**Background**

A firm rents teaching kits to schools. It needs a six-legged walking robot kit with a camera head that turns and tilts. Each class builds the robot, programs it, takes it apart and sends it back. The firm replaces what is broken and rents the kit out again. Handling is rough, and spare pieces must be cheap.

**Goals**

- Walk and turn on the spot, carrying 100 g on its back.
- Walk for 0.8 h on one charge.
- Cross cables and mat edges 10 mm high.
- Turn the camera 70° to each side, 60° up and 10° down.
- Sense its own tilt, show its state with lights at the front, and take four 3.3 V sensors.
- Bear being lifted by the head.
- Last 20 builds with hand tools, without solder or glue.
- Let the firm change cells and memory card on the built robot without tools.

**Constraints**

- Volume: 3,000 kits a year.
- Standing, it fits a shelf space of 280 × 220 mm. It is at most 200 mm high with the camera in any position.
- Mass: at most 800 g with cells.
- It uses the parts that the firm already stocks as spares:
  - Raspberry Pi 3 computer, 85 × 56 mm, holes on 58 × 49 mm, 40-pin header;
  - its 5-megapixel camera, holes on 21 × 12.5 mm;
  - two protected high-drain 18650 cells of 2,600 mAh, up to 68 mm long, 7.4 V in series, charged outside the robot.
- Cells put in backward do no harm. A sensor's plug can't enter a 5 V port.
- One switch cuts all power.
- Use is indoors and dry, at 10 to 35 °C.
- Cost aim: €170 a kit ex works, computer included.
- The maker is a plastics sheet-cutting shop that packs kits. The budget allows one small mould, and cut pieces get no further handwork.

# The design

## What the legs have to carry

I size the legs for a 700 g robot with its 100 g load, which is 7.8 N. A walking hexapod stands on three feet at a time: two on one side and the middle one on the other. That lone middle foot carries nearly half, so I take 3.9 N.

Pupils will also lift the robot by its head. That puts 7.8 N through everything between head and body.

## Choices that the limits settle

| Question | Option | At the brief's limits | Result |
|---|---|---|---|
| Axes per leg | three | six more servos of 13.4 g and about 9 g of plates each: 660 + 134 = 794 g before screws; about €18 more at €3 a servo | out |
| | two | twelve leg servos | taken |
| Structure | moulded | fourteen plate shapes, budget for one mould | out |
| | polycarbonate sheet | tougher, but chars under a CO2 laser | out |
| | 3 mm acrylic | clean edges, cheap spares, brittle | taken |
| Cells | between the body plates | posts 24 mm longer bring the height from 174 to 198 mm, only 2 mm under the limit | out |
| | under the body | 15 mm left above the floor | taken |

## A hip held at both ends

The hip axis is vertical and the lift axis lies 38 mm outboard. Each hip servo hangs under a hip plate and turns with the leg. Its horn is screwed under the upper body plate.

At the end of a stride the middle toe is 52.5 mm from the hip axis, so the hip sees 3.9 N × 52.5 mm = 0.205 N m of tilting moment. The servo's own bush is 4 mm long and would answer with about 50 N at its ends. I therefore add a second pivot in the lower body plate, 34.5 mm below that bush. It carries 0.205 / 0.0345 = 5.9 N.

A stirrup passes under the servo and ends in a 3 mm square peg. A laser-cut square peg would wear a round hole, so it gets an acetal bush, 6 mm in a 6.2 mm hole. The pressure is 5.9 / (6 × 3) = 0.33 MPa. This bush is the one mould.

The lift joint has no second pivot. The foot plate stands only about 4 mm from the middle of its servo's bush, so the vertical load hardly tilts it. Sideways pushes do rest on that bush alone: a slipping toe gives 1.95 N × 64 mm = 0.125 N m, or about 31 N at its ends. Its wear is to be tested; if it works loose, this joint needs a second pivot too.

## A walking stance that spares the lift servos

All fourteen joints use one metal-geared micro servo: 0.18 N m at stall, and a third of that, 0.06 N m, held steadily.

| Axis | Worst need | Available |
|---|---|---|
| Lift, standing on six | 1.3 N × 28 mm = 0.036 N m | 0.06 steady |
| Lift, walking | 3.9 N × 14.5 mm = 0.057 N m | 0.06 steady |
| Hip swing, toe slipping at friction 0.5 | 1.95 N × 52.5 mm = 0.10 N m | 0.18 for a moment |
| Head tilt | 20 g at 33.5 mm = 0.007 N m | 0.06 steady |
| Head pan | 55 g at about 25 mm, brought to 10 rad/s in 0.02 s: about 0.02 N m | 0.18 for a moment |

The standing stance would fail in walking: 3.9 N × 28 mm = 0.11 N m. So the robot draws its toes in before it walks. Swing and lift together lead each toe along a straight 32 mm line, so the carrying feet don't scrub. The price of two axes is that toe height varies by up to 3 mm along that line, and the body rocks a little.

A swinging foot lifts by 35°, which raises the toe about 17 mm in mid-step.

## Computer between the plates, head above the leads

The body plates are 171 × 115 mm and stand 40 mm apart on eight nylon posts. The computer sits on the lower plate with a driver board on its header. The servo plugs reach 83.5 mm above the floor, past the upper plate's underside at 82 mm, so the upper plate has a 63 mm wide opening.

The head can't stand over that opening directly. Two rails on 15 mm posts carry a deck across it, which leaves 19.5 mm for leads between plugs and deck. When the robot is lifted straight above the pan axis and the posts keep the rails level, the deck sees 7.8 N × 61 / 4 = 119 N mm, or 5 MPa beside its centre hole. Each rail sees 8 MPa.

The pan servo stands upside down in the head base. A fin astride it carries the tilt servo. This keeps both servos at one level, and the head low.

Held by the camera's edge, the robot loads the tilt joint with up to 7.8 N × 43 mm = 0.34 N m, and the servo stalls at 0.18 N m. A lug on the head base therefore stops the tilt arm 2 to 3° beyond each end of its range. With the camera up, the arm's tail meets the lug 13 mm below the axis and presses with 0.34 / 0.013 = 26 N, in the plane of the base. With the camera down, the arm's lower edge presses on the lug at a lever of 17 mm, with 20 N. That bends the lug most: 20 N × 4.6 mm / 15.8 mm³ = 6 MPa. The arm sees 6 MPa too.

## One sheet, one laser, one mould

| Pieces | Material | Process |
|---|---|---|
| Fourteen plate shapes | black acrylic, 3 mm | laser cutting |
| Pivot bush | acetal | injection moulding |
| Driver board, two light boards | FR4 | etched and soldered, bought assembled |
| Servos, posts, screws, cell box, switch, gyro, port lock | various | bought |

Laser cutting gives flat profiles only, so plates join at right angles by tabs, cross laps and T-slots that hold M3 nuts. No M3 thread is cut in acrylic. Slots are 3.25 mm wide, because the sheet varies by ±0.15 mm. The foot's upward load bends the link plate most at its cross lap, where 10.5 mm of height is left: 205 N mm / 55 mm³ = 3.7 MPa.

## Power that forgives pupils

Walking draws about 2.9 A from the cells. At stall, eight servos take 6.4 A and the other six 4.8 A, so each group has its own 8 A converter. The computer has a separate 3 A converter, so that sagging cells don't restart it. Transistors behind the fuse block reversed cells and are worked by the rear switch. A USB supply plugged into the computer would get round that switch, so a port lock closes the computer's USB power inlet. It goes in before packing and lies flush, and only its key, which the firm keeps, draws it out.

The lights use a smaller connector family than the five 3.3 V sensor ports, so a sensor's plug can't enter the 5 V port.

The leg servos' leads loop at each joint and rise through the opening to their plugs. The camera's flat cable passes a slot in the driver board, and its slack lies in a bend to the rear, below the deck's level.

## Building and mending

1. Centre the servos, then fit plates and horns.
2. Fit switch, cell box, computer, driver board and light panel to the lower plate.
3. Build the six legs.
4. Hang the legs on the upper plate and lower it on to the posts, with the six bushes entering their holes.
5. Plug in the leads, then add rails and head.
6. Put in the memory card and the cells, and slide the lid shut.

A foot comes off with two screws, once its servo is unplugged. The cell lid slides forward by hand. A finger reaches the memory card through an 18 × 19 mm window in the lower plate.

## Check against the brief

| Target | Verdict |
|---|---|
| 280 × 220 mm standing | met: 246 × 186 mm |
| 200 mm high | met: 174 mm with the camera 75° up |
| 800 g | met by estimate: 660 g; weigh the first kit |
| 100 g load | not shown: 0.057 of 0.06 N m, and the 0.06 is only taken as a third of stall. Before release a servo must prove that it holds this without overheating, or the toes must be drawn in further. The load must be tied to the upper plate, which has no tray |
| Turning on the spot | to be tested; only the straight gait is worked out so far, and the turning one must follow |
| 0.8 h walking | not shown: 2.9 A × 0.8 h = 2.3 of 2.6 Ah, but the computer halts at 6.6 V, before the cells are empty, and cold and age take more. To be timed at 10 °C with used cells; if it falls short, the gait must draw less |
| 10 mm obstacles | to be tested; toes rise 17 mm and the box clears 15 mm or more |
| Camera 70° / 60° / 10° | met: 80° / 75° / 15° |
| Tilt sensing, lights, four sensors | met: gyro, six lights, five ports |
| Lifted by the head | to be tested. Gripped above the pan axis, the deck and rails see up to 8 MPa; gripped by the fin's tail or the camera, the head base and the pan servo see more. The base's stress must still be worked out beside the pan servo's ear holes, where 3.75 mm is left on each side. Held by the camera, the tilt joint gives way until its stops take the weight off the servo's gears, at 6 MPa in lug and arm; a hand that twists the camera adds to that |
| Hand tools, no solder or glue | met: the switch and the cell box are bought with their leads and plugs fitted |
| 20 builds | to be tested; the 1.7 mm screws that tap into acrylic and horns will wear first. If they strip, the boards need screws with nuts, and the kit spare horns |
| Cells and card without tools | met: the lid slides by hand, and the card stands 2.5 mm out above its window |
| Computer, camera and cells fit | met: holes on 58 × 49 and 21 × 12.5 mm, bays for cells 68 mm long |
| Reversed cells | to be tested on the first board |
| Sensor plug kept out of the 5 V port | met: the plug's body is 6.7 mm long, the port's opening 4.8 mm |
| One switch | met: the switch cuts the cells, and the port lock keeps a USB supply out of the computer's power inlet. Programming therefore uses up the cells' charge too |
| 10 to 35 °C | to be tested, with the driver board in a warm room, where walking mustn't trip its heat sensor |
| 3,000 a year, one mould, no handwork | mould and handwork met: only the bush is moulded, and plates are used as cut. The number isn't shown: laser time per kit must be set against the shop's hours |
| €170 | not costed, and quotes must be fetched first; two-axis legs, one servo type, one sheet thickness and a single mould serve it |

Weak spots remain. Acrylic can crack if the robot falls off a table, so plates are cheap spares. The driver board may overheat if all servos stay stalled, and its temperature must be measured. It could burn a pupil's fingers, so a heat sensor on the board switches off both servo converters at 60 °C without help from the computer; the robot then sinks, and a latch keeps it down until it is switched off and on again, so that its legs can't start up by themselves under a pupil's hands. Parts beside the sensor run hotter than the sensor itself, so the measurement must also show that 60 °C is low enough. The rear posts leave only one USB stack open to a straight plug. The servos have no brake, so without power the robot sinks on to its cell box.

No kit should go to a school before the heat sensor and the tilt stops are tested.

design.py (build123d, millimetres) builds the pieces and their assembly, and ends with product, the parts list, where each made piece names the folder of its shop programs. Its other words: bodies: what moves as one, the first standing still; joins: how the copies of a body hold; joints: a tree, each at 0 in the pose drawn; cables: drawn only; order: each copy with the way it comes from, and how far; show: about six seconds of the product at work; carries: the load of its use; yearly: how many are made in a year; spec: the ratings, loads, sizes and flows of such a product; drives: what moves each axis; tools: tool points with their payload; balances: it walks, flies, swims or balances. Part 1 of 2:

FILE: design.py
"""Twelve-axis hexapod kit with a two-axis camera head: laser-cut black acrylic, fourteen micro servos."""

import math

from build123d import *


X, Y, Z = Vector(1, 0, 0), Vector(0, 1, 0), Vector(0, 0, 1)  # the robot faces -Y; its left side is +X
UP = (Align.CENTER, Align.CENTER, Align.MIN)
DOWN = (Align.CENTER, Align.CENTER, Align.MAX)

# Sheet and joints
T = 3  # cast acrylic, all plates
PLAY = 0.25  # tab in its slot; the sheet is bought to 3 +-0.15
M2_HOLE, M25_HOLE, M3_HOLE = 2.2, 2.7, 3.2
PILOT = 1.35  # for 1.7 tapping screws; they have only the sheet's thickness to bite in, and carry boards of 3 g
SLOT_DEPTH, NUT_SEAT = 8, 3.2  # T-slot: its depth, and the shoulder that the nut bears on
NUT_SLOT = (5.7, 2.6)
NUTS = {2: (4, 1.6), 3: (5.5, 2.4)}  # ISO 4032: across flats, height
HEADS = {1.7: (3.2, 1.4), 2: (4, 1.6), 2.5: (5, 2.1), 3: (5.6, 2.4)}  # ISO 7045: diameter, height

# Micro servo, MG90S size; heights from the underside of its ears
SERVO_L, SERVO_W, SERVO_DOWN, SERVO_UP = 22.8, 12.2, 18.5, 4.5
SERVO_END = 6.1  # output's axis from the nearer end
SERVO_MID = SERVO_L / 2 - SERVO_END
EARS_L, EAR_T, EAR_PITCH = 32.3, 2.5, 27.8
EAR_HOLES = (SERVO_MID - EAR_PITCH / 2, SERVO_MID + EAR_PITCH / 2)
SERVO_WINDOW = (SERVO_L + 0.5, SERVO_W + 0.5)
COLLAR_D, COLLAR_TOP, GEAR_COVER_D, GEAR_COVER_AT, GEAR_PIN_AT = 11.6, 10, 5.6, 6.6, 12
CASE_SCREWS = (SERVO_L - 3, SERVO_W - 3)
SPLINE_D, SPLINE_ROOT, SPLINE_TEETH, SPLINE_TOP = 4.8, 4.4, 21, 14
HORN_TOP, HORN_T, HORN_HUB, HORN_REACH = 15, 1.5, 7, 16.5
HORN_HOLES = (7, 9, 11, 13, 15)
HORN_NEAR, HORN_FAR = HORN_HOLES[0], HORN_HOLES[3]  # the holes that take the tapping screw
HORN_GAP = HORN_TOP - EAR_T  # from the plate on the ears to the plate on the horn
LEAD_Z = 3.5 - SERVO_DOWN  # where the lead leaves the nearer end
WIRE = 1.1
# N m; a third of it may be held steadily. Standing on six legs a lift servo holds 0.04. In the tripod gait the toes are drawn in
# (WALK_TOES), so that the lone middle one holds 0.047 at most, and 0.054 with 100 g aboard.
SERVO_STALL = 0.18

# Body
LOWER_TOP, POST_L, POST_TAP, RAIL_POST_L = 42, 40, 10, 15
UPPER_UNDER = LOWER_TOP + POST_L
UPPER_TOP = UPPER_UNDER + T
RAIL_UNDER = UPPER_TOP + RAIL_POST_L
DECK_UNDER = RAIL_UNDER + T
WAIST_X, SHOULDER = 57.5, (49.5, 67)
CLAW_INNER, CLAW_OUTER, CLAW_TIP, CLAW_ROOT = 35.5, 41, 85.5, 4
END_Y, NOSE_ROOT, NOSE = 65.5, 17, (11, 77.5)
OPENING_X, OPENING_FRONT, OPENING_REAR, OPENING_REAR_X, OPENING_CORNER = 31.5, -47, 49.5, 13, 4
CORNER_HIP, MIDDLE_HIP = (43, 63), 51.5
HORN_SLANT = 6.5  # the hip horns lie along the plate's edge
HORN_SLOT = (7, 6.5)  # middle from the axis, length
PIVOT_HOLE = 6.2  # the pivot bush turns in it
POSTS = [(s * x, y) for s in (1, -1) for x, y in ((12, -60), (47.5, -31), (47.5, 31), (13.5, 60))]
RAIL_POST = (45.5, 42)
RAIL_POSTS = [(s * RAIL_POST[0], e * RAIL_POST[1]) for s in (1, -1) for e in (-1, 1)]
SPARE_HOLE = (30.5, -56.5)
LEAD_SLOT, LEAD_SLOT_Y = (36, 9), 48  # passes the cell leads with their plug
CARD_WINDOW, CARD_WINDOW_Y = (18, 19, 5), -50.5  # for a finger and the memory card: width, length, corner
RAIL_X, RAIL_W, RAIL_STRAIGHT, RAIL_HOLE_PITCH = 30.5, 10, 19, 19.5
DECK_L, DECK_W, DECK_CORNER = 75, 18, 5

# Light panel and its boards
PANEL_Y, PANEL_W, PANEL_TAB, PANEL_CORNER = -72.7, 35, 11, 5
LIGHT_X, LIGHT_PITCH, LIGHT_WINDOW = 10.7, 12, 7
LIGHT_BOARD = (12, 36, 1.6)
LIGHT_SOCKET = (3.2, 13)  # in and out sockets on the board's back
LED = (5, 5, 1.6)

# Leg; u runs outward from the hip axis, v toward the front
HIP_UNDER = UPPER_UNDER - HORN_GAP
HIP_INNER, HIP_OUTER, HIP_W, HIP_CORNER = -13, 25.5, 34, 4.5
LINK_V, LINK_H, LINK_KNEE, LINK_END, LINK_END_H, LINK_CORNER = 12, 21, 28.5, 45, 8, 3
LINK_TABS, LINK_TAB_L, LINK_SCREWS = (2, 18), 7, (-7, 11)
LIFT_U, LIFT_Z = 38, HIP_UNDER - LINK_H / 2
LINK_HOLES = (0, 5, 9, 13, 17)  # back from the lift axis
STIRRUP_FRONT, STIRRUP_REAR, STIRRUP_SCREW, STIRRUP_CORNER = 20, -17.5, -12.5, 5
STIRRUP_GAP = 1  # its bar runs so far over the lower plate
STIRRUP_H = HIP_UNDER - LOWER_TOP - STIRRUP_GAP
STIRRUP_SEAT = SERVO_W + PLAY  # centres the peg on the servo's case
BUSH_D, BUSH_L, BUSH_FLANGE, BUSH_LEAD = PIVOT_HOLE - 0.2, STIRRUP_GAP + T, (9, 0.8), 0.4  # lower bearing of the hip
BUSH_CORNER = 0.35  # of its square socket; the peg's corners clear it
BUSH_RIB, BUSH_GRIP = 1, 0.04  # four crush ribs take up the sheet's scatter: their width, and how far each stands into the peg
LEAD_NOTCH = (3, 9.5)  # beside the servo; it passes a plug, and keeps the lift lead near the hip axis
FOOT_V = LINK_V - T / 2 - HORN_GAP  # rear face of the foot plate
FOOT_TOP = [(31, 3.5), (17.5, 16), (11, 16), (3, 9.5), (-6, 9.5), (-12.5, 4), (-12.5, -5), (-6, -10.5), (9, -10.5)]
TOE_X, TOE_W, TOE_R = 31, 10.5, 6
SHANK_WINDOW = [(13.5, -10.5), (27, -10.5), (29, -35), (23.5, -35)]
CREST_WINDOW = [(8, 9.3), (19.5, 9.3), (15.5, 13), (12, 13)]

# Head; y and z from the pan axis and the top of the head base
BASE_TOP = DECK_UNDER + T + HORN_GAP
BASE_W, BASE_FRONT, BASE_REAR, BASE_NOSE_CORNER, BASE_CORNER = 37.5, -33, 19.5, 10, 4
TILT_Y, TILT_Z = -12.5, 13
FIN_TOP = [(24, 0), (50, 26.5), (17.5, 25.5), (12.5, 30.5), (-21.5, 29), (-34.5, 15.5), (-34.5, 0)]
FIN_SCREWS = (-27.5, 13)
FIN_TONGUE, FIN_TAB = (-23, -8.5, -9.2), 9.5  # the tongue carries the tilt servo's lower ear
ARM_X = T / 2 + HORN_TOP + T / 2  # middle of the tilt arm and of the cheek
FACE_F, FACE_H = 33.5, 4.5  # camera plate's back, and the middle of its fang slots, ahead of and above the tilt axis
FACE_W, FACE_TOP, FACE_BOTTOM, FACE_CORNER, FACE_SCREW = 47, 17, -9.5, 4, 8.5
CHEEK_BACK, CHEEK_CROWN, CHEEK_HALF, CHEEK_BACK_HALF = 19, 27, 15, 9
FANG_H, FANG_L, FANG_TIP = 8, 9, 2.5
ARM_SHANK = [(CHEEK_BACK, 7), (-1.5, 5), (-17, 2.5), (-16, -5.6), (-11.3, -4.5), (-1, -6)]  # its tail meets the stop at 77 degrees up, its lower edge at 17 down
TILT_STOP = (-20.5, -25, -14.5)  # lug of the head base, under the tilt arm: its end across, its front and its rear
LENS_H, LENS_WINDOW, LENS_WINDOW_H = 2, (15.5, 14, 4), 3.5
CAMERA_BOARD, CAMERA_HOLES, CAMERA_GAP = (25, 24, 1), (21, 12.5), 3  # Raspberry Pi camera module
CAMERA_SCREW_L = 8  # its blunt end stands 1 out of the camera plate

# Computer and driver board: Raspberry Pi HAT sizes, about the middle of the four holes; x points to the rear
STACK_Y, STACK_HOLES = -12, (58, 49)
PI, PI_POST_L, HAT, HAT_POST_L = (85, 56, 1.4), 10, (65, 56, 1.6), 12  # post lengths
PI_UNDER = LOWER_TOP + PI_POST_L
HAT_UNDER = PI_UNDER + PI[2] + HAT_POST_L
HAT_TOP = HAT_UNDER + HAT[2]
CONTACT = 0.6  # a socket's spring contact grips the square pin
PITCH, PIN, PIN_BASE, PIN_L, SOCKET_H, TAIL_L = 2.54, 0.64, 2.5, 6, 8.5, 12
PIN_TAIL, PIN_HOLE, SOCKET_SLOT = 3, 1, 0.9
GPIO_AT = (0, STACK_HOLES[1] / 2)
RIBBON_AT, RIBBON_SLOT = (12.5, -16.5), (2, 17)  # over the computer's camera socket
SERVO_BLOCKS = [(0.5 - 4 * PITCH * k, -23, 0) for k in range(3)] + [(-27.5, -14, -90)]  # four channels each: x, y, turn
PORTS = [(x, -12.5) for x in (-19, -12.5, -6)] + [(x, 16.5) for x in (-11.5, -5, 1.5)]  # the lights, and five for sensors
GYRO_AT, GYRO = (-29, 4.5), (16, 21, 1.6)
POWER_AT, SWITCH_PORT_AT, BULK_AT = (28.5, 13), (28.5, -17), (20, -21)  # inlet and the switch's socket
POWER_PITCH, POWER_HOLE = 5, 1.8  # XT30
SERVO_PLUG = (2.5, 7.8, 14)
INLET_AT, INLET_LOCK = (-22, -26.25, 1.4), (6.9, 4.5, 1.8)  # in the computer's USB power inlet, flush with its mouth
HEAT_SENSOR = (2.9, 2.8, 1.1)
CARD, CARD_OUT, CARD_SLOT = (15, 11, 0.8), 2.5, (11.5, 12, 1.4)  # microSD, under the computer's front edge and standing out past it

# Power switch, on the lower plate's tail; its lever stands out below, at the body's rear edge
SWITCH_Y, SWITCH, SWITCH_EARS, SWITCH_HOLES = 59, (10.6, 5.8, 5), (19.5, 0.5), 15
SWITCH_LEVER, SWITCH_TRAVEL, SWITCH_PITCH, SWITCH_LUG = (3, 3, 8), 3, 3, (1.6, 0.4, 2.8)

# Cell box with a sliding lid, under the lower plate and between the heads of the computer's screws
HOLDER, HOLDER_Y, HOLDER_WALL, HOLDER_FLOOR, HOLDER_HOLES = (78, 43, 24), 4, 2, 2.5, (-22, 22)
HOLDER_SCREW_Z = HOLDER_FLOOR - 0.3  # the nylon screws' heads lie sunk in the floor, between the cells
LID_T, LID_L, LID_PLAY, LID_CATCH = 2, HOLDER[0] - HOLDER_WALL, 0.1, 0.4
CELL_D, CELL_L, CELL_PITCH, CELL_BAY = 18.6, 68, 20, 18.7
CELL_Z = HOLDER_FLOOR + CELL_D / 2
CELL_END = HOLDER[0] / 2 - HOLDER_WALL - 1.1  # face of the plus contact
CONTACT_PLATE, CELL_LEAD = (0.4, 13), 2.1

HIP_POSE = {"front": 3, "middle": -3, "rear": -16}
LIFT_POSE, PAN_POSE, TILT_POSE = -3, -7, 4
TOE_DOWN = (LIFT_Z - TOE_R + TOE_X * math.sin(math.radians(LIFT_POSE))) / math.cos(math.radians(LIFT_POSE))  # centre of the toe's round

# Walking: each toe's place out from its hip and ahead of it in mid stride, the stride, and the lift of a swinging foot
WALK_TOES = {"front": (48, 18), "middle": (50, 0), "rear": (48, -18)}
STRIDE, STEP_LIFT = 32, 35


# ---------------------------------------------------------------- shared outlines


def both_sides(half):
    """A closed outline from its +x half."""
    return half + [(-x, y) for x, y in reversed(half)]


def polar(r, degrees):
    return r * math.cos(math.radians(degrees)), r * math.sin(math.radians(degrees))


def outline(points):
    """A face from its corners, whichever way round they run."""
    twice_area = sum(a[0] * b[1] - b[0] * a[1] for a, b in zip(points, points[1:] + points[:1]))
    with BuildSketch() as sketch:
        Polygon(*(points if twice_area > 0 else points[::-1]), align=None)
    return sketch.sketch


def octagon(width, height, corner):
    with BuildSketch() as sketch:
        Rectangle(width, height)
        chamfer(sketch.vertices(), corner)
    return sketch.sketch


def t_slot():
    """Slot for an M3 screw and its nut; it runs down from an edge at the origin."""
    with BuildSketch() as sketch:
        Rectangle(M3_HOLE, SLOT_DEPTH, align=(Align.CENTER, Align.MAX))
        with Locations((0, -NUT_SEAT)):
            Rectangle(*NUT_SLOT, align=(Align.CENTER, Align.MAX))
    return sketch.sketch


def servo_seat():
    """Window for a servo whose output lies at the origin; the ear holes open into it."""
    with BuildSketch() as sketch:
        with Locations((SERVO_MID, 0)):
            Rectangle(*SERVO_WINDOW)
            SlotCenterToCenter(EAR_PITCH, M2_HOLE)
    return sketch.sketch


def horn_seat():
    """Slot and hole for the tapping screw of a horn that points along x."""
    with BuildSketch() as sketch:
        with Locations((HORN_SLOT[0], 0)):
            SlotOverall(HORN_SLOT[1], M2_HOLE)
        with Locations((HORN_FAR, 0)):
            Circle(M2_HOLE / 2)
    return sketch.sketch


def body_outline():
    """Both body plates: a waist, four claws and a nose with the light panel's slot."""
    claw = [SHOULDER, (CLAW_OUTER, CLAW_TIP), (CLAW_INNER, CLAW_TIP), (CLAW_INNER, END_Y + CLAW_ROOT), (CLAW_INNER - CLAW_ROOT, END_Y)]
    half = [(NOSE[0], -NOSE[1]), (NOSE_ROOT, -END_Y), *[(x, -y) for x, y in reversed(claw)], (WAIST_X, 0), *claw]
    with BuildSketch() as sketch:
        add(outline(both_sides(half)))
        fillet(sketch.vertices().filter_by(lambda v: abs(v.Y) > CLAW_TIP - 1), 1.5)
        with Locations((0, PANEL_Y)):
            Rectangle(PANEL_TAB + PLAY, T + PLAY, mode=Mode.SUBTRACT)
        with Locations(*POSTS):
            Circle(M3_HOLE / 2, mode=Mode.SUBTRACT)
    return sketch.sketch


def hips():
    """Name, side, place and horn direction of each hip."""
    rows = (("front", CORNER_HIP[0], -CORNER_HIP[1], 90 - HORN_SLANT), ("middle", MIDDLE_HIP, 0, -90 - HORN_SLANT), ("rear", CORNER_HIP[0], CORNER_HIP[1], HORN_SLANT - 90))
    return [(row, side, (side * x, y), horn if side > 0 else 180 - horn) for side in (1, -1) for row, x, y, horn in rows]


def stack_holes():
    return [(a * STACK_HOLES[0] / 2, b * STACK_HOLES[1] / 2) for a in (-1, 1) for b in (-1, 1)]


def camera_holes():
    return [(side * CAMERA_HOLES[0] / 2, h) for side in (-1, 1) for h in (0, CAMERA_HOLES[1])]


def cheek_outline(back):
    """Side plate of the camera: a lip over the camera plate, a fang through it, and two T-slots."""
    top, bottom, fang = FACE_H + CHEEK_HALF, FACE_H - CHEEK_HALF, FACE_F + FANG_L
    front = [(CHEEK_CROWN, bottom), (FACE_F, bottom), (FACE_F, FACE_H - FANG_H / 2), (fang - FANG_TIP, FACE_H - FANG_H / 2), (fang, FACE_H - FANG_H / 2 + FANG_TIP),
             (fang, FACE_H + FANG_H / 2 - FANG_TIP), (fang - FANG_TIP, FACE_H + FANG_H / 2), (FACE_F, FACE_H + FANG_H / 2), (FACE_F, FACE_TOP + PLAY),
             (FACE_F + T + 1, FACE_TOP + PLAY), (FACE_F + T - 1, top), (CHEEK_CROWN, top), (CHEEK_BACK, FACE_H + CHEEK_BACK_HALF)]
    with BuildSketch() as sketch:
        add(outline(front + back))
        with Locations(*[Location((FACE_F, FACE_H + k * FACE_SCREW), -90) for k in (-1, 1)]):
            add(t_slot(), mode=Mode.SUBTRACT)
    return sketch.sketch


# ---------------------------------------------------------------- plates, each about the middle of its thickness


def make_upper_plate():
    opening = [(OPENING_X - OPENING_CORNER, OPENING_FRONT), (OPENING_X, OPENING_FRONT + OPENING_CORNER),
               (OPENING_X, OPENING_REAR - OPENING_X + OPENING_REAR_X), (OPENING_REAR_X, OPENING_REAR)]
    with BuildPart() as plate:
        with BuildSketch():
            add(body_outline())
            add(outline(both_sides(opening)), mode=Mode.SUBTRACT)
            with Locations(*[at for _, _, at, _ in hips()]):
                Circle(M2_HOLE / 2, mode=Mode.SUBTRACT)
            with Locations(*[Location(at, horn) for _, _, at, horn in hips()], *[Location(at, -horn) for row, _, at, horn in hips() if row == "middle"]):
                add(horn_seat(), mode=Mode.SUBTRACT)
            with Locations(*RAIL_POSTS, *both_sides([SPARE_HOLE])):
                Circle(M3_HOLE / 2, mode=Mode.SUBTRACT)
        extrude(amount=T / 2, both=True)
    return plate.part


def make_lower_plate():
    with BuildPart() as plate:
        with BuildSketch():
            add(body_outline())
            with Locations(*[at for _, _, at, _ in hips()]):
                Circle(PIVOT_HOLE / 2, mode=Mode.SUBTRACT)
            with Locations(*[(-y, STACK_Y + x) for x, y in stack_holes()]):  # Raspberry Pi, 58 x 49
                Circle(M25_HOLE / 2, mode=Mode.SUBTRACT)
            with Locations(*[(0, HOLDER_Y + x) for x in HOLDER_HOLES]):  # cell box
                Circle(M3_HOLE / 2, mode=Mode.SUBTRACT)
            with Locations((0, CARD_WINDOW_Y)):
                RectangleRounded(*CARD_WINDOW, mode=Mode.SUBTRACT)
            with Locations((0, SWITCH_Y)):
                RectangleRounded(SWITCH_LEVER[0] + SWITCH_TRAVEL + 1, SWITCH_LEVER[1] + 0.8, 0.5, mode=Mode.SUBTRACT)
                with GridLocations(SWITCH_HOLES, 0, 2, 1):
                    Circle(M2_HOLE / 2, mode=Mode.SUBTRACT)
            with Locations((0, LEAD_SLOT_Y)):
                SlotOverall(*LEAD_SLOT, mode=Mode.SUBTRACT)
        extrude(amount=T / 2, both=True)
    return plate.part


def light_screws():
    return [(side * LIGHT_X, k * LIGHT_PITCH / 2) for side in (-1, 1) for k in (-1, 1)]


def make_light_panel():
    with BuildPart() as panel:
        with BuildSketch():
            add(octagon(PANEL_W, POST_L, PANEL_CORNER))
            Rectangle(PANEL_TAB, POST_L + 2 * T)
            with GridLocations(2 * LIGHT_X, LIGHT_PITCH, 2, 3):
                Rectangle(LIGHT_WINDOW, LIGHT_WINDOW, mode=Mode.SUBTRACT)
        extrude(amount=T / 2, both=True)
        with Locations(*light_screws()):
            Hole(PILOT / 2)
    return panel.part


def make_rail():
    """About the middle of its straight; the ends bend toward +x."""
    x, y, r = RAIL_POST[0] - RAIL_X, RAIL_POST[1], RAIL_W / 2
    half = [(r, RAIL_STRAIGHT), (x + r, y - 3), (x + r, y + 2), (x + 1.5, y + r), (x - 3.5, y + r), (-r, RAIL_STRAIGHT + r)]
    with BuildPart() as rail:
        with BuildSketch():
            add(outline(half + [(a, -b) for a, b in reversed(half)]))
            with Locations((x, y), (x, -y), *[(0, k * RAIL_HOLE_PITCH) for k in (-1, 0, 1)]):
                Circle(M3_HOLE / 2, mode=Mode.SUBTRACT)
        extrude(amount=T / 2, both=True)
    return rail.part


def make_deck():
    with BuildPart() as deck:
        with BuildSketch():
            add(octagon(DECK_L, DECK_W, DECK_CORNER))
            with Locations((RAIL_X, 0), (-RAIL_X, 0)):
                Circle(M3_HOLE / 2, mode=Mode.SUBTRACT)
            Circle(M2_HOLE / 2, mode=Mode.SUBTRACT)
            add(horn_seat(), mode=Mode.SUBTRACT)  # for the pan horn
        extrude(amount=T / 2, both=True)
    return deck.part


def make_hip_plate():
    """About the hip axis: x outward, y to the front."""
    with BuildPart() as plate:
        with BuildSketch():
            with Locations(((HIP_INNER + HIP_OUTER) / 2, 0)):
                add(octagon(HIP_OUTER - HIP_INNER, HIP_W, HIP_CORNER))
            add(servo_seat(), mode=Mode.SUBTRACT)
            with Locations(*[(u, LINK_V) for u in LINK_TABS]):
                Rectangle(LINK_TAB_L + PLAY, T + PLAY, mode=Mode.SUBTRACT)
            with Locations(*[(u, LINK_V) for u in LINK_SCREWS], (0, STIRRUP_SCREW)):
                Circle(M3_HOLE / 2, mode=Mode.SUBTRACT)
        extrude(amount=T / 2, both=True)
    return plate.part


def make_link_plate():
    """About the hip axis at the height of the lift axis: x outward, y up."""
    h = LINK_H / 2
    corners = [(HIP_INNER, h), (HIP_INNER, LINK_CORNER - h), (HIP_INNER + LINK_CORNER, -h), (LINK_KNEE, -h), (LINK_END, -LINK_END_H / 2), (LINK_END, LINK_END_H / 2), (LINK_KNEE, h)]
    with BuildPart() as link:
        with BuildSketch():
            add(outline(corners))
            with Locations(*[(u, h + T / 2) for u in LINK_TABS]):
                Rectangle(LINK_TAB_L, T)
            with Locations(*[(u, h) for u in LINK_SCREWS]):
                add(t_slot(), mode=Mode.SUBTRACT)
            Rectangle(T + PLAY, h, align=(Align.CENTER, Align.MAX), mode=Mode.SUBTRACT)  # cross lap with the stirrup
            with Locations(*[(LIFT_U - r, 0) for r in LINK_HOLES]):
                Circle(M2_HOLE / 2, mode=Mode.SUBTRACT)
        extrude(amount=T / 2, both=True)
    return link.part


def make_stirrup():
    """Passes under the hip servo and carries the lower pivot. From the hip plate's underside: x to the front, y up."""
    c, h = STIRRUP_CORNER, STIRRUP_H
    corners = [(STIRRUP_REAR, 0), (STIRRUP_REAR, c - h), (STIRRUP_REAR + c, -h), (STIRRUP_FRONT - c, -h), (STIRRUP_FRONT, c - h), (STIRRUP_FRONT, 0)]
    hang = (Align.CENTER, Align.MAX)
    with BuildPart() as stirrup:
        with BuildSketch() as sketch:
            add(outline(corners))
            with Locations((0, -h)):
                Rectangle(T, BUSH_L, align=hang)  # peg for the pivot bush
            chamfer(sketch.vertices().group_by(Axis.Y)[0], 0.5)
            Rectangle(STIRRUP_SEAT, SERVO_DOWN + EAR_T + PLAY, align=hang, mode=Mode.SUBTRACT)  # seat of the servo
            with Locations((-STIRRUP_SEAT / 2, -SERVO_DOWN - EAR_T - PLAY)):
                Rectangle(*LEAD_NOTCH, align=(Align.MAX, Align.MIN), mode=Mode.SUBTRACT)
            with Locations((LINK_V, 0)):
                Rectangle(T + PLAY, LINK_H / 2, align=hang, mode=Mode.SUBTRACT)  # cross lap with the link plate
            with Locations((STIRRUP_SCREW, 0)):
                add(t_slot(), mode=Mode.SUBTRACT)
        extrude(amount=T / 2, both=True)
    return stirrup.part


def make_foot():
    """About the lift axis: x outward, y up."""
    heel = -TOE_DOWN - math.sqrt(TOE_R**2 - (TOE_W / 2) ** 2)
    inner, outer = (TOE_X - TOE_W / 2, heel), (TOE_X + TOE_W / 2, heel)
    with BuildPart() as foot:
        with BuildSketch() as sketch:
            with BuildLine():
                Polyline(outer, *FOOT_TOP, inner)
                ThreePointArc(inner, (TOE_X, -TOE_DOWN - TOE_R), outer)
            make_face()
            add(outline(SHANK_WINDOW), mode=Mode.SUBTRACT)
            fillet(sketch.face().inner_wires()[0].vertices(), 2.4)
            add(outline(CREST_WINDOW), mode=Mode.SUBTRACT)
            add(servo_seat(), mode=Mode.SUBTRACT)
        extrude(amount=T / 2, both=True)
    return foot.part


def make_head_base():
    """About the pan axis. One window passes both head servos."""
    x0, x1 = SERVO_MID - BASE_W / 2, SERVO_MID + BASE_W / 2
    n, c, (end, front, rear) = BASE_NOSE_CORNER, BASE_CORNER, TILT_STOP
    corners = [(x0 + n, BASE_FRONT), (x1 - n, BASE_FRONT), (x1, BASE_FRONT + n), (x1, BASE_REAR - c), (x1 - c, BASE_REAR), (x0 + c, BASE_REAR), (x0, BASE_REAR - c),
               (x0, rear), (end, rear), (end, front), (x0, front)]
    with BuildPart() as base:
        with BuildSketch():
            add(outline(corners))
            add(servo_seat(), mode=Mode.SUBTRACT)
            with Locations((SERVO_MID, TILT_Y)):
                Rectangle(SERVO_WINDOW[0] + 1.5, SERVO_WINDOW[1], mode=Mode.SUBTRACT)  # for the tilt servo
            with Locations((0, (FIN_TONGUE[0] + FIN_TAB) / 2)):
                Rectangle(T + PLAY, FIN_TAB - FIN_TONGUE[0] + PLAY, mode=Mode.SUBTRACT)  # for the fin's tongue and tab
            with Locations(*[(0, y) for y in FIN_SCREWS]):
                Circle(M3_HOLE / 2, mode=Mode.SUBTRACT)
        extrude(amount=T / 2, both=True)
    return base.part


def make_fin():
    """From the pan axis on top of the head base: x to the rear, y up."""
    front, rear, bottom = FIN_TONGUE
    under = [(front, 0), (front, bottom + 2), (front + 2, bottom), (rear, bottom), (rear, -T), (FIN_TAB, -T), (FIN_TAB, 0)]
    with BuildPart() as fin:
        with BuildSketch() as sketch:
            add(outline(FIN_TOP + under))
            fillet(sketch.vertices().sort_by(Axis.X)[-1], 0.8)  # the tip is blunt
            with Locations(Location((TILT_Y, TILT_Z), -90)):
                add(servo_seat(), mode=Mode.SUBTRACT)
            with Locations((0, SERVO_DOWN + EAR_T + PLAY)):
                Rectangle(SERVO_WINDOW[1], SERVO_DOWN + EAR_T + PLAY + T, align=(Align.CENTER, Align.MAX), mode=Mode.SUBTRACT)  # astride the pan servo
            with Locations(*[Location((y, 0), 180) for y in FIN_SCREWS]):
                add(t_slot(), mode=Mode.SUBTRACT)
        extrude(amount=T / 2, both=True)
    return fin.part


def make_tilt_arm():
    """About the tilt axis: x to the front, y up."""
    with BuildPart() as arm:
        with BuildSketch():
            add(cheek_outline(ARM_SHANK))
            with Locations(*[(r, 0) for r in LINK_HOLES]):
                Circle(M2_HOLE / 2, mode=Mode.SUBTRACT)
        extrude(amount=T / 2, both=True)
    return arm.part


def make_cheek():
    with BuildPart() as cheek:
        extrude(cheek_outline([(CHEEK_BACK, FACE_H - CHEEK_BACK_HALF)]), amount=T / 2, both=True)
    return cheek.part


def camera_screws():
    return [(x, LENS_H + h) for x, h in camera_holes()]


def make_camera_plate():
    """x across, y up from the tilt axis."""
    with BuildPart() as plate:
        with BuildSketch():
            with Locations((0, (FACE_TOP + FACE_BOTTOM) / 2)):
                add(octagon(FACE_W, FACE_TOP - FACE_BOTTOM, FACE_CORNER))
            with Locations((0, LENS_WINDOW_H)):
                add(octagon(*LENS_WINDOW), mode=Mode.SUBTRACT)
            with Locations((ARM_X, FACE_H), (-ARM_X, FACE_H)):
                Rectangle(T + PLAY, FANG_H + PLAY, mode=Mode.SUBTRACT)
                with Locations((0, FACE_SCREW), (0, -FACE_SCREW)):
                    Circle(M3_HOLE / 2, mode=Mode.SUBTRACT)
        extrude(amount=T / 2, both=True)
        with Locations(*camera_screws()):  # Raspberry Pi camera, 21 x 12.5
            Hole(PILOT / 2)
    return plate.part


# ---------------------------------------------------------------- moulded


def make_pivot_bush():
    """Acetal journal on the stirrup's square peg; its flange keeps it captive over the lower plate. From the flange's top face"""
    socket = T + PLAY
    with BuildPart() as bush:
        Cylinder(BUSH_D / 2, BUSH_L, align=DOWN)
        chamfer(bush.edges().sort_by(Axis.Z)[0], BUSH_LEAD)
        Cylinder(BUSH_FLANGE[0] / 2, BUSH_FLANGE[1], align=DOWN)
        fillet(bush.edges().filter_by(GeomType.CIRCLE).group_by(Axis.Z)[-2].sort_by(SortBy.RADIUS)[0], STIRRUP_GAP - BUSH_FLANGE[1])
        with BuildSketch():
            RectangleRounded(socket, socket, BUSH_CORNER)
            with PolarLocations(T / 2 - BUSH_GRIP, 4):
                Rectangle(PLAY, BUSH_RIB, align=(Align.MIN, Align.CENTER), mode=Mode.SUBTRACT)
        extrude(amount=-BUSH_L, mode=Mode.SUBTRACT)
        with BuildSketch():
            RectangleRounded(socket + BUSH_LEAD, socket + BUSH_LEAD, BUSH_CORNER + BUSH_LEAD / 2)
        extrude(amount=-BUSH_LEAD, taper=45, mode=Mode.SUBTRACT)
    return bush.part


# ---------------------------------------------------------------- circuit boards, underside on z = 0


def make_driver_board():
    with BuildPart() as board:
        with BuildSketch():
            RectangleRounded(*HAT[:2], 3)
            with Locations(*stack_holes()):
                Circle(M25_HOLE / 2, mode=Mode.SUBTRACT)
            with Locations(RIBBON_AT):
                SlotOverall(RIBBON_SLOT[1], RIBBON_SLOT[0], rotation=90, mode=Mode.SUBTRACT)
            with Locations(GPIO_AT):
                with GridLocations(PITCH, PITCH, 20, 2):
                    Circle(PIN_HOLE / 2, mode=Mode.SUBTRACT)
            with Locations(*[Location((x, y), turn) for x, y, turn in SERVO_BLOCKS]):
                with GridLocations(PITCH, PITCH, 4, 3):
                    Circle(PIN_HOLE / 2, mode=Mode.SUBTRACT)
            for at, pitch, count, hole in ((POWER_AT, POWER_PITCH, 2, POWER_HOLE), (GYRO_AT, PITCH, 8, PIN_HOLE)):
                with Locations(at):
                    with GridLocations(0, pitch, 1, count):
                        Circle(hole / 2, mode=Mode.SUBTRACT)
        extrude(amount=HAT[2])
    return board.part


def make_light_board():
    with BuildPart() as board:
        with BuildSketch():
            RectangleRounded(*LIGHT_BOARD[:2], 1.5)
            with GridLocations(0, LIGHT_PITCH, 1, 2):
                Circle(1, mode=Mode.SUBTRACT)
        extrude(amount=LIGHT_BOARD[2])
    return board.part


# ---------------------------------------------------------------- bought: servo


def spline():
    with BuildSketch() as sketch:
        Polygon(*[polar((SPLINE_ROOT if k % 2 else SPLINE_D) / 2, k * 180 / SPLINE_TEETH) for k in range(2 * SPLINE_TEETH)], align=None)
    return sketch.sketch


def make_servo_case():
    with BuildPart() as case:
        with BuildSketch(Plane.XY.offset(-SERVO_DOWN)):
            with Locations((SERVO_MID, 0)):
                RectangleRounded(SERVO_L, SERVO_W, 0.6)
        extrude(amount=SERVO_DOWN + SERVO_UP)
        with BuildSketch(Plane.XY.offset(5 - SERVO_DOWN), Plane.XY.offset(-1.5)):  # seams of floor, middle and lid
            with Locations((SERVO_MID, 0)):
                Rectangle(SERVO_L + 1, SERVO_W + 1)
                Rectangle(SERVO_L - 0.5, SERVO_W - 0.5, mode=Mode.SUBTRACT)
        extrude(amount=0.25, mode=Mode.SUBTRACT)
        with BuildSketch():
            with Locations((SERVO_MID, 0)):
                RectangleRounded(EARS_L, SERVO_W, 0.6)
                with GridLocations(EAR_PITCH, 0, 2, 1):
                    Circle(M2_HOLE / 2, mode=Mode.SUBTRACT)
                with GridLocations(EARS_L, 0, 2, 1):
                    Rectangle(EARS_L - EAR_PITCH, 1, mode=Mode.SUBTRACT)
        extrude(amount=EAR_T)
        with BuildSketch(Plane.XY.offset(SERVO_UP)):
            Circle(COLLAR_D / 2)
            with Locations((GEAR_COVER_AT / 2, 0)):
                SlotCenterToCenter(GEAR_COVER_AT, GEAR_COVER_D)
        extrude(amount=COLLAR_TOP - SERVO_UP)
        with Locations((0, 0, COLLAR_TOP)):
            Cylinder(SPLINE_D / 2 + 0.04, 4, align=DOWN, mode=Mode.SUBTRACT)  # bush of the output
        with Locations((SERVO_MID, 0, -SERVO_DOWN)):
            with GridLocations(*CASE_SCREWS, 2, 2):  # the four case screws, sunk in the floor
                Cylinder(1.15, 0.7, align=UP, mode=Mode.SUBTRACT)
                with Locations((0, 0, 0.1)):
                    Cylinder(0.95, 0.6, align=UP)
        with BuildSketch(Plane.XY.offset(-SERVO_DOWN)):
            with Locations((SERVO_MID, 0)):
                with GridLocations(*CASE_SCREWS, 2, 2):
                    add(cross_recess(1.2))
        extrude(amount=0.5, mode=Mode.SUBTRACT)
        with Locations((GEAR_PIN_AT, 0, SERVO_UP)):
            Cylinder(0.7, 0.3, align=DOWN, mode=Mode.SUBTRACT)  # dimple over the first gear's pin
        with Locations((-SERVO_END, 0, LEAD_Z)):
            Box(2, 3 * WIRE + 0.6, WIRE + 0.6, mode=Mode.SUBTRACT)  # where the lead comes out
    return case.part


def make_servo_output():
    with BuildPart() as output:
        with Locations((0, 0, COLLAR_TOP - 4)):
            Cylinder(SPLINE_D / 2, 5, align=UP)
        with BuildSketch(Plane.XY.offset(COLLAR_TOP + 1)):
            add(spline())
        extrude(amount=SPLINE_TOP - COLLAR_TOP - 1)
        with Locations((0, 0, SPLINE_TOP)):
            Hole(1, 5)
    return output.part


def make_servo_horn():
    """On the servo's origin, with its arm along x."""
    tip = 2
    with BuildPart() as horn:
        with BuildSketch(Plane.XY.offset(HORN_TOP - HORN_T)):
            add(outline([(0, -2.8), (HORN_REACH - tip, -tip), (HORN_REACH - tip, tip), (0, 2.8)]))
            with Locations((HORN_REACH - tip, 0)):
                Circle(tip)
            with Locations(*[(r, 0) for r in HORN_HOLES]):
                Circle(0.6, mode=Mode.SUBTRACT)
        extrude(amount=HORN_T)
        with Locations((0, 0, HORN_TOP)):
            Cylinder(HORN_HUB / 2, HORN_TOP - COLLAR_TOP - 1, align=DOWN)
            Hole(M2_HOLE / 2)
        with BuildSketch(Plane.XY.offset(COLLAR_TOP + 1)):
            add(spline())
        extrude(amount=SPLINE_TOP - COLLAR_TOP - 1, mode=Mode.SUBTRACT)
    return horn.part


# ---------------------------------------------------------------- bought: fasteners


def cross_recess(d):
    with BuildSketch() as sketch:
        Rectangle(d, 0.25 * d)
        Rectangle(0.25 * d, d)
    return sketch.sketch


def make_screw(d, length, point=0.0, flange=0.0):
    """Pan head with a cross recess; a tapping screw has a point, a horn screw a flange too."""
    across, high = HEADS[d]
    with BuildPart() as screw:
        with BuildSketch(Plane.XZ):
            with BuildLine():
                tip = [(0.15, -length), (d / 2, point - length)] if point else [(0.38 * d, -length), (d / 2, 0.12 * d - length)]
                rim = [(flange / 2, 0), (flange / 2, 0.4), (across / 2, 0.4)] if flange else [(across / 2, 0)]
                Polyline((0.29 * across, high), (0, high), (0, -length), *tip, (d / 2, 0), *rim, (across / 2, 0.45 * high))
                RadiusArc((across / 2, 0.45 * high), (0.29 * across, high), -0.7 * high)
            make_face()
        revolve(axis=Axis.Z)
        with BuildSketch(Plane.XY.offset(high)):
            add(cross_recess(d))
        extrude(amount=-0.6 * high, mode=Mode.SUBTRACT)
    return screw.part


def make_countersunk_screw(d=3, length=8, across=5.5):
    with BuildPart() as screw:
        with BuildSketch(Plane.XZ):
            add(outline([(0, 0), (0, -length), (0.38 * d, -length), (d / 2, 0.12 * d - length), (d / 2, (d - across) / 2), (across / 2, 0)]))
        revolve(axis=Axis.Z)
        extrude(cross_recess(d), amount=-1, mode=Mode.SUBTRACT)
    return screw.part


def hexagon_bar(flats, length):
    """Flats face along y; the turned ends cut the corners."""
    with BuildPart() as bar:
        Cylinder(0.59 * flats, length, align=UP)
        chamfer(bar.edges().filter_by(GeomType.CIRCLE), 0.08 * flats)
        with BuildSketch():
            RegularPolygon(flats / 2, 6, major_radius=False)
        extrude(amount=length, mode=Mode.INTERSECT)
    return bar.part


def make_nut(d):
    with BuildPart() as nut:
        add(hexagon_bar(*NUTS[d]))
        Hole(d / 2)
    return nut.part


def make_lock_nut():
    with BuildPart() as nut:
        add(hexagon_bar(*NUTS[3]))
        with Locations((0, 0, NUTS[3][1])):
            Cone(2.6, 2.2, 1.6, align=UP)  # holds the nylon ring
        Hole(1.5)
    return nut.part


def make_post(d, flats, length, depth, stud=0):
    """Tapped at both ends, or with a stud on top."""
    with BuildPart() as post:
        add(hexagon_bar(flats, length))
        Cylinder(d / 2, depth, align=UP, mode=Mode.SUBTRACT)
        with Locations((0, 0, length)):
            if stud:
                Cylinder(d / 2, stud, align=UP)
            else:
                Cylinder(d / 2, depth, align=DOWN, mode=Mode.SUBTRACT)
    return post.part


def make_camera_spacer():
    with BuildPart() as spacer:
        Cylinder(2, CAMERA_GAP, align=UP)
        Hole(M2_HOLE / 2)
    return spacer.part


# ---------------------------------------------------------------- bought: computer, camera, gyro, connectors


def card_place():
    """Middle of the memory card, from the computer's underside."""
    return Pos(CARD[0] / 2 - CARD_OUT - HAT[0] / 2, 0, -CARD_SLOT[2] / 2)


def make_computer_board():
    with BuildPart() as board:
        with BuildSketch():
            with Locations(((PI[0] - HAT[0]) / 2, 0)):
                RectangleRounded(*PI[:2], 3)
            with Locations(*stack_holes()):
                Circle(M25_HOLE / 2, mode=Mode.SUBTRACT)
        extrude(amount=PI[2])
        with Locations((CARD[0] - CARD_OUT + 0.5 - HAT[0] / 2, 0, 0)):
            Box(*CARD_SLOT, align=(Align.MAX, Align.CENTER, Align.MAX))
        with Locations(card_place()):
            Box(CARD[0], CARD[1] - GRIP, CARD[2] - GRIP, mode=Mode.SUBTRACT)
    return board.part


def make_memory_card():
    with BuildPart() as card:
        Box(*CARD)
        fillet(card.edges().filter_by(Axis.Z), 0.8)
    return card.part


def make_computer_ports():
    """The shielded parts, on top of the board: network, USB, HDMI, power and the processor's lid."""
    with BuildPart() as ports:
        for x, y, size in ((44, -17.75, (21, 16, 13.5)), (46, 1, (17, 13.5, 15.5)), (46, 19, (17, 13.5, 15.5)), (-0.5, -23.5, (15, 11, 6)), (-22, -25.7, (7.5, 5.6, 2.8)), (-5.5, 3, (14, 14, 1.8))):
            with Locations((x, y, 0)):
                Box(*size, align=UP)
        with Locations(*[(50, y, z) for y in (1, 19) for z in (4, 11.5)]):
            Box(9, 12.3, 5, mode=Mode.SUBTRACT)
        with Locations((48.5, -17.75, 7)):
            Box(12, 12, 9, mode=Mode.SUBTRACT)
        with Locations(INLET_AT):
            Box(INLET_LOCK[0] - GRIP, INLET_LOCK[1], INLET_LOCK[2] - GRIP, mode=Mode.SUBTRACT)
    return ports.part


def make_inlet_lock():
    with BuildPart() as lock:
        Box(*INLET_LOCK)
    return lock.part


def make_computer_header():
    """The 40 pins and the camera socket, on top of the board."""
    with BuildPart() as header:
        with Locations(GPIO_AT):
            Box(20 * PITCH, 2 * PITCH, PIN_BASE, align=UP)
            with GridLocations(PITCH, PITCH, 20, 2):
                Box(PIN, PIN, PIN_BASE + PIN_L, align=UP)
        with Locations(RIBBON_AT):
            Box(3, 21, 5.5, align=UP)
            with Locations((0, 0, 5.5)):
                Box(1, 16.4, 3, mode=Mode.SUBTRACT)
    return header.part


def make_header_bar(count):
    with BuildPart() as bar:
        Box(count * PITCH, PITCH, PIN_BASE, align=UP)
        with GridLocations(PITCH, 0, count, 1):
            Box(PIN, PIN, PIN_BASE, align=UP, mode=Mode.SUBTRACT)
    return bar.part


def make_header_pins(count):
    with BuildPart() as pins:
        with Locations((0, 0, -PIN_TAIL)):
            with GridLocations(PITCH, 0, count, 1):
                Box(PIN, PIN, PIN_TAIL + PIN_BASE + PIN_L, align=UP)
    return pins.part


def make_socket_strip(count):
    with BuildPart() as strip:
        Box(count * PITCH, PITCH, SOCKET_H, align=UP)
        with GridLocations(PITCH, 0, count, 1):
            Box(SOCKET_SLOT, SOCKET_SLOT, SOCKET_H, align=UP, mode=Mode.SUBTRACT)
    return strip.part


def make_socket_contacts(count):
    """Each is a sleeve that grips a pin, with a tail through the board."""
    with BuildPart() as contacts:
        with GridLocations(PITCH, 0, count, 1):
            Box(SOCKET_SLOT, SOCKET_SLOT, SOCKET_H - 1, align=UP)
            Box(CONTACT, CONTACT, PIN_TAIL, align=DOWN)
            with Locations((0, 0, SOCKET_H)):
                Box(CONTACT, CONTACT, PIN_L + 0.5, align=DOWN, mode=Mode.SUBTRACT)
    return contacts.part


def make_stacking_socket():
    """From the board's underside; its tails stand through the board."""
    with BuildPart() as socket:
        Box(20 * PITCH, 2 * PITCH, SOCKET_H, align=UP)
        with GridLocations(PITCH, PITCH, 20, 2):
            Box(PIN, PIN, TAIL_L, align=DOWN)
            with Locations((0, 0, SOCKET_H)):
                Box(CONTACT, CONTACT, PIN_L + 0.5, align=DOWN, mode=Mode.SUBTRACT)
    return socket.part


def make_servo_plug():
    with BuildPart() as plug:
        Box(*SERVO_PLUG, align=UP)
        chamfer(plug.edges().filter_by(Axis.Z).group_by(Axis.X)[0], 0.6)  # the two bevels mark one of its broad faces; turned round it does no harm
        with GridLocations(0, PITCH, 1, 3):
            Box(CONTACT, CONTACT, PIN_L + 0.5, align=UP, mode=Mode.SUBTRACT)
        with Locations((0, 0, SERVO_PLUG[2])):
            with GridLocations(0, PITCH, 1, 3):
                Box(1.7, 1.9, 3, align=DOWN, mode=Mode.SUBTRACT)
    return plug.part


PH2, PH3, SH3, XT30 = (5.9, 4.5, 6), (7.9, 4.5, 6), (5, 2.9, 4.2), (10.2, 5.2, 10.7)  # housings: length, width, height; their pins are left out
ZH3, ZH_PITCH = (6, 3.5, 4.5), 1.5  # JST ZH, for the lights' 5 V port: a 3.3 V sensor's PH plug is too large to enter it
PLUG_TOP, XT30_TOP = 1.5, 5.5  # what stands out of the socket
SHROUD, GRIP = 0.6, 0.04  # the socket's wall, and how tight it holds its plug


def make_shrouded_socket(size):
    length, width, height = size
    with BuildPart() as socket:
        Box(*size, align=UP)
        with Locations((0, 0, 1.5)):
            Box(length - 2 * SHROUD, width - 2 * SHROUD, height, align=UP, mode=Mode.SUBTRACT)
            with Locations((0, width / 2, 0)):
                Box(length / 3, 2 * SHROUD, height, align=UP, mode=Mode.SUBTRACT)  # keyway
    return socket.part


def make_keyed_plug(size, top=PLUG_TOP):
    """On its socket's origin."""
    length, width, height = size
    with BuildPart() as plug:
        with Locations((0, 0, 1.5)):
            Box(length - 2 * SHROUD + GRIP, width - 2 * SHROUD + GRIP, height - 1.5, align=UP)
            with Locations((0, width / 2 - SHROUD, 0)):
                Box(length / 3 - 0.2, 2 * SHROUD, height - 1.5, align=UP)  # key
        with Locations((0, 0, height)):
            Box(length, width, top, align=UP)
    return plug.part


def make_switch():
    """From the face of its ears; the lever points to -z."""
    with BuildPart() as switch:
        with BuildSketch():
            RectangleRounded(SWITCH_EARS[0], SWITCH[1], 1)
            with GridLocations(SWITCH_HOLES, 0, 2, 1):
                Circle(M2_HOLE / 2, mode=Mode.SUBTRACT)
        extrude(amount=SWITCH_EARS[1])
        Box(*SWITCH, align=UP)
        Box(SWITCH_LEVER[0] + SWITCH_TRAVEL + 0.2, SWITCH_LEVER[1] + 0.2, 1, align=UP, mode=Mode.SUBTRACT)
        with Locations((0, 0, SWITCH[2])):
            with GridLocations(SWITCH_PITCH, 0, 3, 1):
                Box(*SWITCH_LUG, align=UP)
    return switch.part


def make_switch_lever():
    """On the switch's origin, switched on."""
    with BuildPart() as lever:
        with Locations((SWITCH_TRAVEL / 2, 0, 0.95)):
            Box(*SWITCH_LEVER[:2], SWITCH_LEVER[2] + 0.95, align=DOWN)
        chamfer(lever.edges().group_by(Axis.Z)[0], 0.4)
    return lever.part


def make_capacitor():
    with BuildPart() as capacitor:
        extrude(octagon(8.3, 8.3, 1), amount=1.5)
        Cylinder(4, 10.2, align=UP)
        fillet(capacitor.edges().sort_by(Axis.Z)[-1], 0.5)
    return capacitor.part


def make_gyro():
    """From the top of its socket, with the row of pins along y."""
    with BuildPart() as gyro:
        add(make_header_bar(8), rotation=(0, 0, 90))
        with Locations((GYRO[0] / 2 - 1.5, 0, PIN_BASE)):
            Box(*GYRO, align=UP)
            with Locations((0, 0, GYRO[2])):
                Box(4, 4, 0.9, align=UP)
            with Locations((4.5, 7.5, 0), (4.5, -7.5, 0)):
                Hole(1.5)
        with GridLocations(0, PITCH, 1, 8):
            Box(PIN, PIN, PIN_BASE + GYRO[2], align=UP, mode=Mode.SUBTRACT)
    return gyro.part


def make_led():
    with BuildPart() as led:
        Box(*LED, align=UP)
        with Locations((0, 0, LED[2])):
            Cylinder(2, 0.2, align=DOWN, mode=Mode.SUBTRACT)
    return led.part


def make_heat_sensor():
    with BuildPart() as sensor:
        Box(*HEAT_SENSOR, align=UP)
    return sensor.part


def make_camera_board():
    """About the lens, front face on z = 0; the ribbon's socket lies on its back."""
    width, height, thick = CAMERA_BOARD
    top = CAMERA_HOLES[1] + 2
    with BuildPart() as board:
        with BuildSketch():
            with Locations((0, top - height / 2)):
                RectangleRounded(width, height, 1)
            with Locations(*camera_holes()):
                Circle(1, mode=Mode.SUBTRACT)
        extrude(amount=-thick)
        with Locations((0, top - height + 2.75, -thick)):
            Box(20.5, 5.5, 2.5, align=DOWN)
        with Locations((0, 8.5, 0)):
            Box(7.5, 7, 1.3, align=UP)  # the sensor's flex and plug
    return board.part


def make_camera_lens():
    with BuildPart() as lens:
        Box(8.5, 8.5, 3.5, align=UP)
        Cylinder(3.7, 4.6, align=UP)
        Cylinder(2.8, 5.4, align=UP)
        with Locations((0, 0, 5.4)):
            Cone(0.8, 1.6, 0.6, align=DOWN, mode=Mode.SUBTRACT)
    return lens.part

# ---------------------------------------------------------------- bought: cells and their box


def dovetail(play):
    """Section of the lid, at the box's front end."""
    length, width, height = HOLDER
    with BuildSketch(Plane.YZ.offset(-length / 2)) as sketch:
        add(outline(both_sides([(width / 2 - 1 - play, height - LID_T), (width / 2 - 2 - play, height)])))
    return sketch.sketch


def make_holder():
    length, width, height = HOLDER
    wall, (sheet, plate) = length / 2 - HOLDER_WALL, CONTACT_PLATE
    with BuildPart() as box:
        with BuildSketch():
            RectangleRounded(length, width, 1)
        extrude(amount=height)
        with BuildSketch(Plane.YZ):
            with Locations((CELL_PITCH / 2, CELL_Z), (-CELL_PITCH / 2, CELL_Z)):
                Circle(CELL_BAY / 2)
                Rectangle(CELL_D - 0.8, height, align=(Align.CENTER, Align.MIN))  # the lips hold the cell while the lid is off
                Rectangle(14, CELL_D)
        extrude(amount=wall, both=True, mode=Mode.SUBTRACT)
        extrude(dovetail(0), amount=LID_L, dir=X, mode=Mode.SUBTRACT)
        with Locations((sheet / 2 - wall, 0, CELL_Z)):
            Box(sheet, CELL_PITCH, plate, mode=Mode.SUBTRACT)  # for the strap
        with Locations(*[Location((wall, way * CELL_PITCH / 2, CELL_Z), (0, 90, 0)) for way in (1, -1)]):
            Cylinder(CELL_LEAD / 2 + 0.1, HOLDER_WALL, align=UP, mode=Mode.SUBTRACT)  # for the leads
        with Locations((0, 0, CELL_Z + 2)):
            Box(length / 3, CELL_PITCH + CELL_BAY, height, align=UP, mode=Mode.SUBTRACT)  # room for fingers
        with Locations(*[(x, 0, HOLDER_SCREW_Z) for x in HOLDER_HOLES]):
            Cylinder(3.2, height, align=UP, mode=Mode.SUBTRACT)
            CounterSinkHole(M3_HOLE / 2, 2.75, counter_sink_angle=90)
    return box.part


def make_holder_lid():
    """On the box's origin, shut. It slides off toward -x; two pips click in behind the front wall."""
    length, width, height = HOLDER
    with BuildPart() as lid:
        extrude(dovetail(LID_PLAY), amount=LID_L - LID_PLAY, dir=X)
        with BuildSketch(Plane.XZ.offset(CELL_PITCH / 2), Plane.XZ.offset(-CELL_PITCH / 2)):
            with Locations((HOLDER_WALL - length / 2, height - LID_T)):
                add(outline([(0, 0), (1, -LID_CATCH), (2, 0)]))
        extrude(amount=3, both=True)
        with Locations((10 - length / 2, 0, height)):
            with GridLocations(2, 0, 5, 1):
                Box(0.8, 0.4 * width, 0.5, align=DOWN, mode=Mode.SUBTRACT)  # grip for the thumb
    return lid.part


def make_holder_contacts():
    """A button and a leaf for each cell, all inside the box; the leaf is drawn 0.4 into the cell that it presses."""
    sheet, plate = CONTACT_PLATE
    back = HOLDER[0] / 2 - HOLDER_WALL - sheet
    tip = CELL_L - CELL_END - 0.4
    leaf = [(back, plate / 2), (tip, 1), (tip, -2), (tip + sheet, -2), (tip + sheet, 0.85), (back, plate / 2 - 1.5 * sheet)]
    with BuildPart() as contacts:
        with Locations((-back - sheet / 2, 0, CELL_Z)):
            Box(sheet, CELL_PITCH + plate, plate)  # this strap puts the cells in series
        for way in (1, -1):
            y = -way * CELL_PITCH / 2
            with Locations((back + sheet / 2, y, CELL_Z)):
                Box(sheet, plate, plate)
            with Locations(Location((way * back, y, CELL_Z), (0, -90 * way, 0))):
                Cylinder(3, back - CELL_END, align=UP)
            with BuildSketch(Plane.XZ.offset(-y)):
                add(outline([(-way * x, CELL_Z + z) for x, z in leaf]))
            extrude(amount=4, both=True)
    return contacts.part


def make_cell():
    with BuildPart() as cell:
        Cylinder(CELL_D / 2, CELL_L - 1.2, align=UP)
        chamfer(cell.edges().filter_by(GeomType.CIRCLE), 0.4)
        Cylinder(3.3, CELL_L, align=UP)
    return cell.part


# ---------------------------------------------------------------- where each copy stands, and when it is put in

PLACES, BODIES = {}, {"frame": []}
JOINS, JOINTS, DRIVES, TOOLS, SERVOS = [], [], [], [], {}


def frame(origin, x_dir, z_dir):
    return Plane(origin=origin, x_dir=x_dir, z_dir=z_dir).location


def flat(origin, x_dir, y_dir):
    """Place of a plate; on the other side of the robot it lies turned over."""
    return frame(origin, x_dir, x_dir.cross(y_dir))


def fit(piece, place, body="frame"):
    PLACES.setdefault(piece, []).append(place)
    copy = f"{piece}-{len(PLACES[piece])}"
    BODIES.setdefault(body, []).append(copy)
    return copy


def put(copies, way=None, travel=20):
    step = {"put": [copies] if isinstance(copies, str) else list(copies)}
    return step if way is None else {**step, "from": tuple(way), "travel": travel}


def along(piece, at, way, body="frame"):
    """A screw, nut or post whose z points along way."""
    return fit(piece, Plane(origin=at, z_dir=way).location, body)


def t_joint(edge, out, across, body):
    """Steps for a nut in a T-slot and its screw. edge: the slot's mouth; out: toward the screw's head; across: the slotted plate's normal."""
    nut = fit("Nut M3", frame(edge - out * NUT_SEAT, across, -out), body)
    return [put(nut, across, 7), put(along("Screw M3x10", edge + out * T, out, body), out, 11)]


def servo(name, ears, length, shaft, arm, body, horn_body, plate_on_top=True):
    """Steps for a servo in its plate. ears: the axis at the underside of the ears; length: toward the longer end; arm: the horn's way."""
    case = fit("Servo", frame(ears, length, shaft), body)
    output = fit("Servo output", frame(ears, arm, shaft), horn_body)
    horn = fit("Servo horn", frame(ears, arm, shaft), horn_body)
    head, nut, way = (EAR_T + T, 0, shaft) if plate_on_top else (-T, EAR_T, -shaft)
    screws = [along("Screw M2x8", ears + length * x + shaft * head, way, body) for x in EAR_HOLES]
    nuts = [fit("Nut M2", frame(ears + length * x + shaft * nut, length.cross(shaft), -way), body) for x in EAR_HOLES]
    SERVOS[name] = {"lead": ears - length * SERVO_END + shaft * LEAD_Z, "out": -length, "across": length.cross(shaft)}
    DRIVES.append({"joint": name, "by": [case, output], "rated": SERVO_STALL / 3, "peak": SERVO_STALL, "speed": 600, "brake": False})
    JOINS.append([horn, output, "press"])  # a push fit: the spline carries the torque and the centre screw holds it
    return [put([case, output], -way, 36), put(screws, way, 9), put(nuts, -way, 4), put(horn, shaft, 6)]


def horn_screws(ears, shaft, arm, hole, body):
    face = ears + shaft * (HORN_TOP + T)
    return put([along("Screw M2x8", face, shaft, body), along("Horn screw", face + arm * hole, shaft, body)], shaft, 9)


def hinge(name, on, moves, at, axis, limits):
    JOINTS.append({"name": name, "type": "hinge", "on": on, "moves": moves, "at": tuple(at), "axis": tuple(axis), "range": limits})


HIP_RANGE = {"front": (-30, 70), "middle": (-40, 40), "rear": (-70, 30)}  # from straight sideways; the controller keeps neighbouring legs apart. All ranges are estimates
LEGS = {}


def leg(row, side, at, horn):
    """Steps that build one leg, and the step that screws it to the upper plate."""
    name = f"{'left' if side > 0 else 'right'} {row}"
    hip, foot = f"{name} hip", f"{name} foot"
    c, s = polar(1, HIP_POSE[row])
    o, u, v, arm = Vector(*at, 0), Vector(side * c, -s, 0), Vector(-side * s, -c, 0), Vector(*polar(1, horn), 0)
    LEGS[name] = (row, side, o, u, v)
    under, lift = o + Z * HIP_UNDER, o + u * LIFT_U + Z * LIFT_Z
    hip_ears, lift_ears = under - Z * EAR_T, lift + v * (FOOT_V - EAR_T)
    steps = [put(fit("Hip plate", flat(under + Z * T / 2, u, v), hip))]
    *servo_steps, horn_step = servo(f"{name} swing", hip_ears, u, Z, arm, hip, "frame")
    steps += servo_steps
    steps += [put(fit("Link plate", flat(o + v * LINK_V + Z * LIFT_Z, u, Z), hip), -Z)]
    for x in LINK_SCREWS:
        steps += t_joint(under + u * x + v * LINK_V, Z, v, hip)
    stirrup = fit("Stirrup", flat(under, v, Z), hip)
    steps += [put(stirrup, -Z, 25)]
    steps += t_joint(under + v * STIRRUP_SCREW, Z, u, hip)
    bush = fit("Pivot bush", frame(under - Z * STIRRUP_H, u, Z), hip)
    JOINS.append([bush, stirrup, "press"])
    steps += [put(bush, -Z, 6)]
    c, s = polar(1, LIFT_POSE)
    plate = fit("Foot", flat(lift + v * (FOOT_V + T / 2), u * c + Z * s, Z * c - u * s), foot)
    foot_steps = [put(plate), *servo(f"{name} lift", lift_ears, u * c + Z * s, v, -u, foot, hip)]
    steps += [put(f"@{foot}", u, 40), horn_screws(lift_ears, v, -u, HORN_FAR, hip), horn_step]
    hinge(f"{name} swing", "frame", hip, under, -Z * side, [limit - HIP_POSE[row] for limit in HIP_RANGE[row]])
    hinge(f"{name} lift", hip, foot, lift + v * FOOT_V, u.cross(Z), [-30, 60])
    return [{"group": foot, "steps": foot_steps}, {"group": name, "steps": steps}], [put(f"@{name}", -Z, 45), horn_screws(hip_ears, Z, arm, HORN_NEAR, "frame")]


def on_hat(x, y, z=0.0, turn=0.0, under=False):
    """A place on the driver board, z above its top face."""
    return Pos(0, STACK_Y, HAT_TOP) * Rot(0, 0, 90) * Pos(x, y, z) * Rot(0, 0, turn) * Rot(180 * under, 0, 0)


def soldered(piece, place, board):
    copy = fit(piece, place)
    JOINS.append([copy, board, "solder"])
    return copy


def plugged(piece, place, socket):
    copy = fit(piece, place)
    JOINS.append([copy, socket, "press"])  # spring contacts hold a plug, and it pulls off by hand
    return copy


# Lower plate with the switch, the cell box, the posts and the computer
floor_z = LOWER_TOP - T
holder_place, switch_place = frame((0, HOLDER_Y, floor_z), Y, -Z), Pos(0, SWITCH_Y, LOWER_TOP)
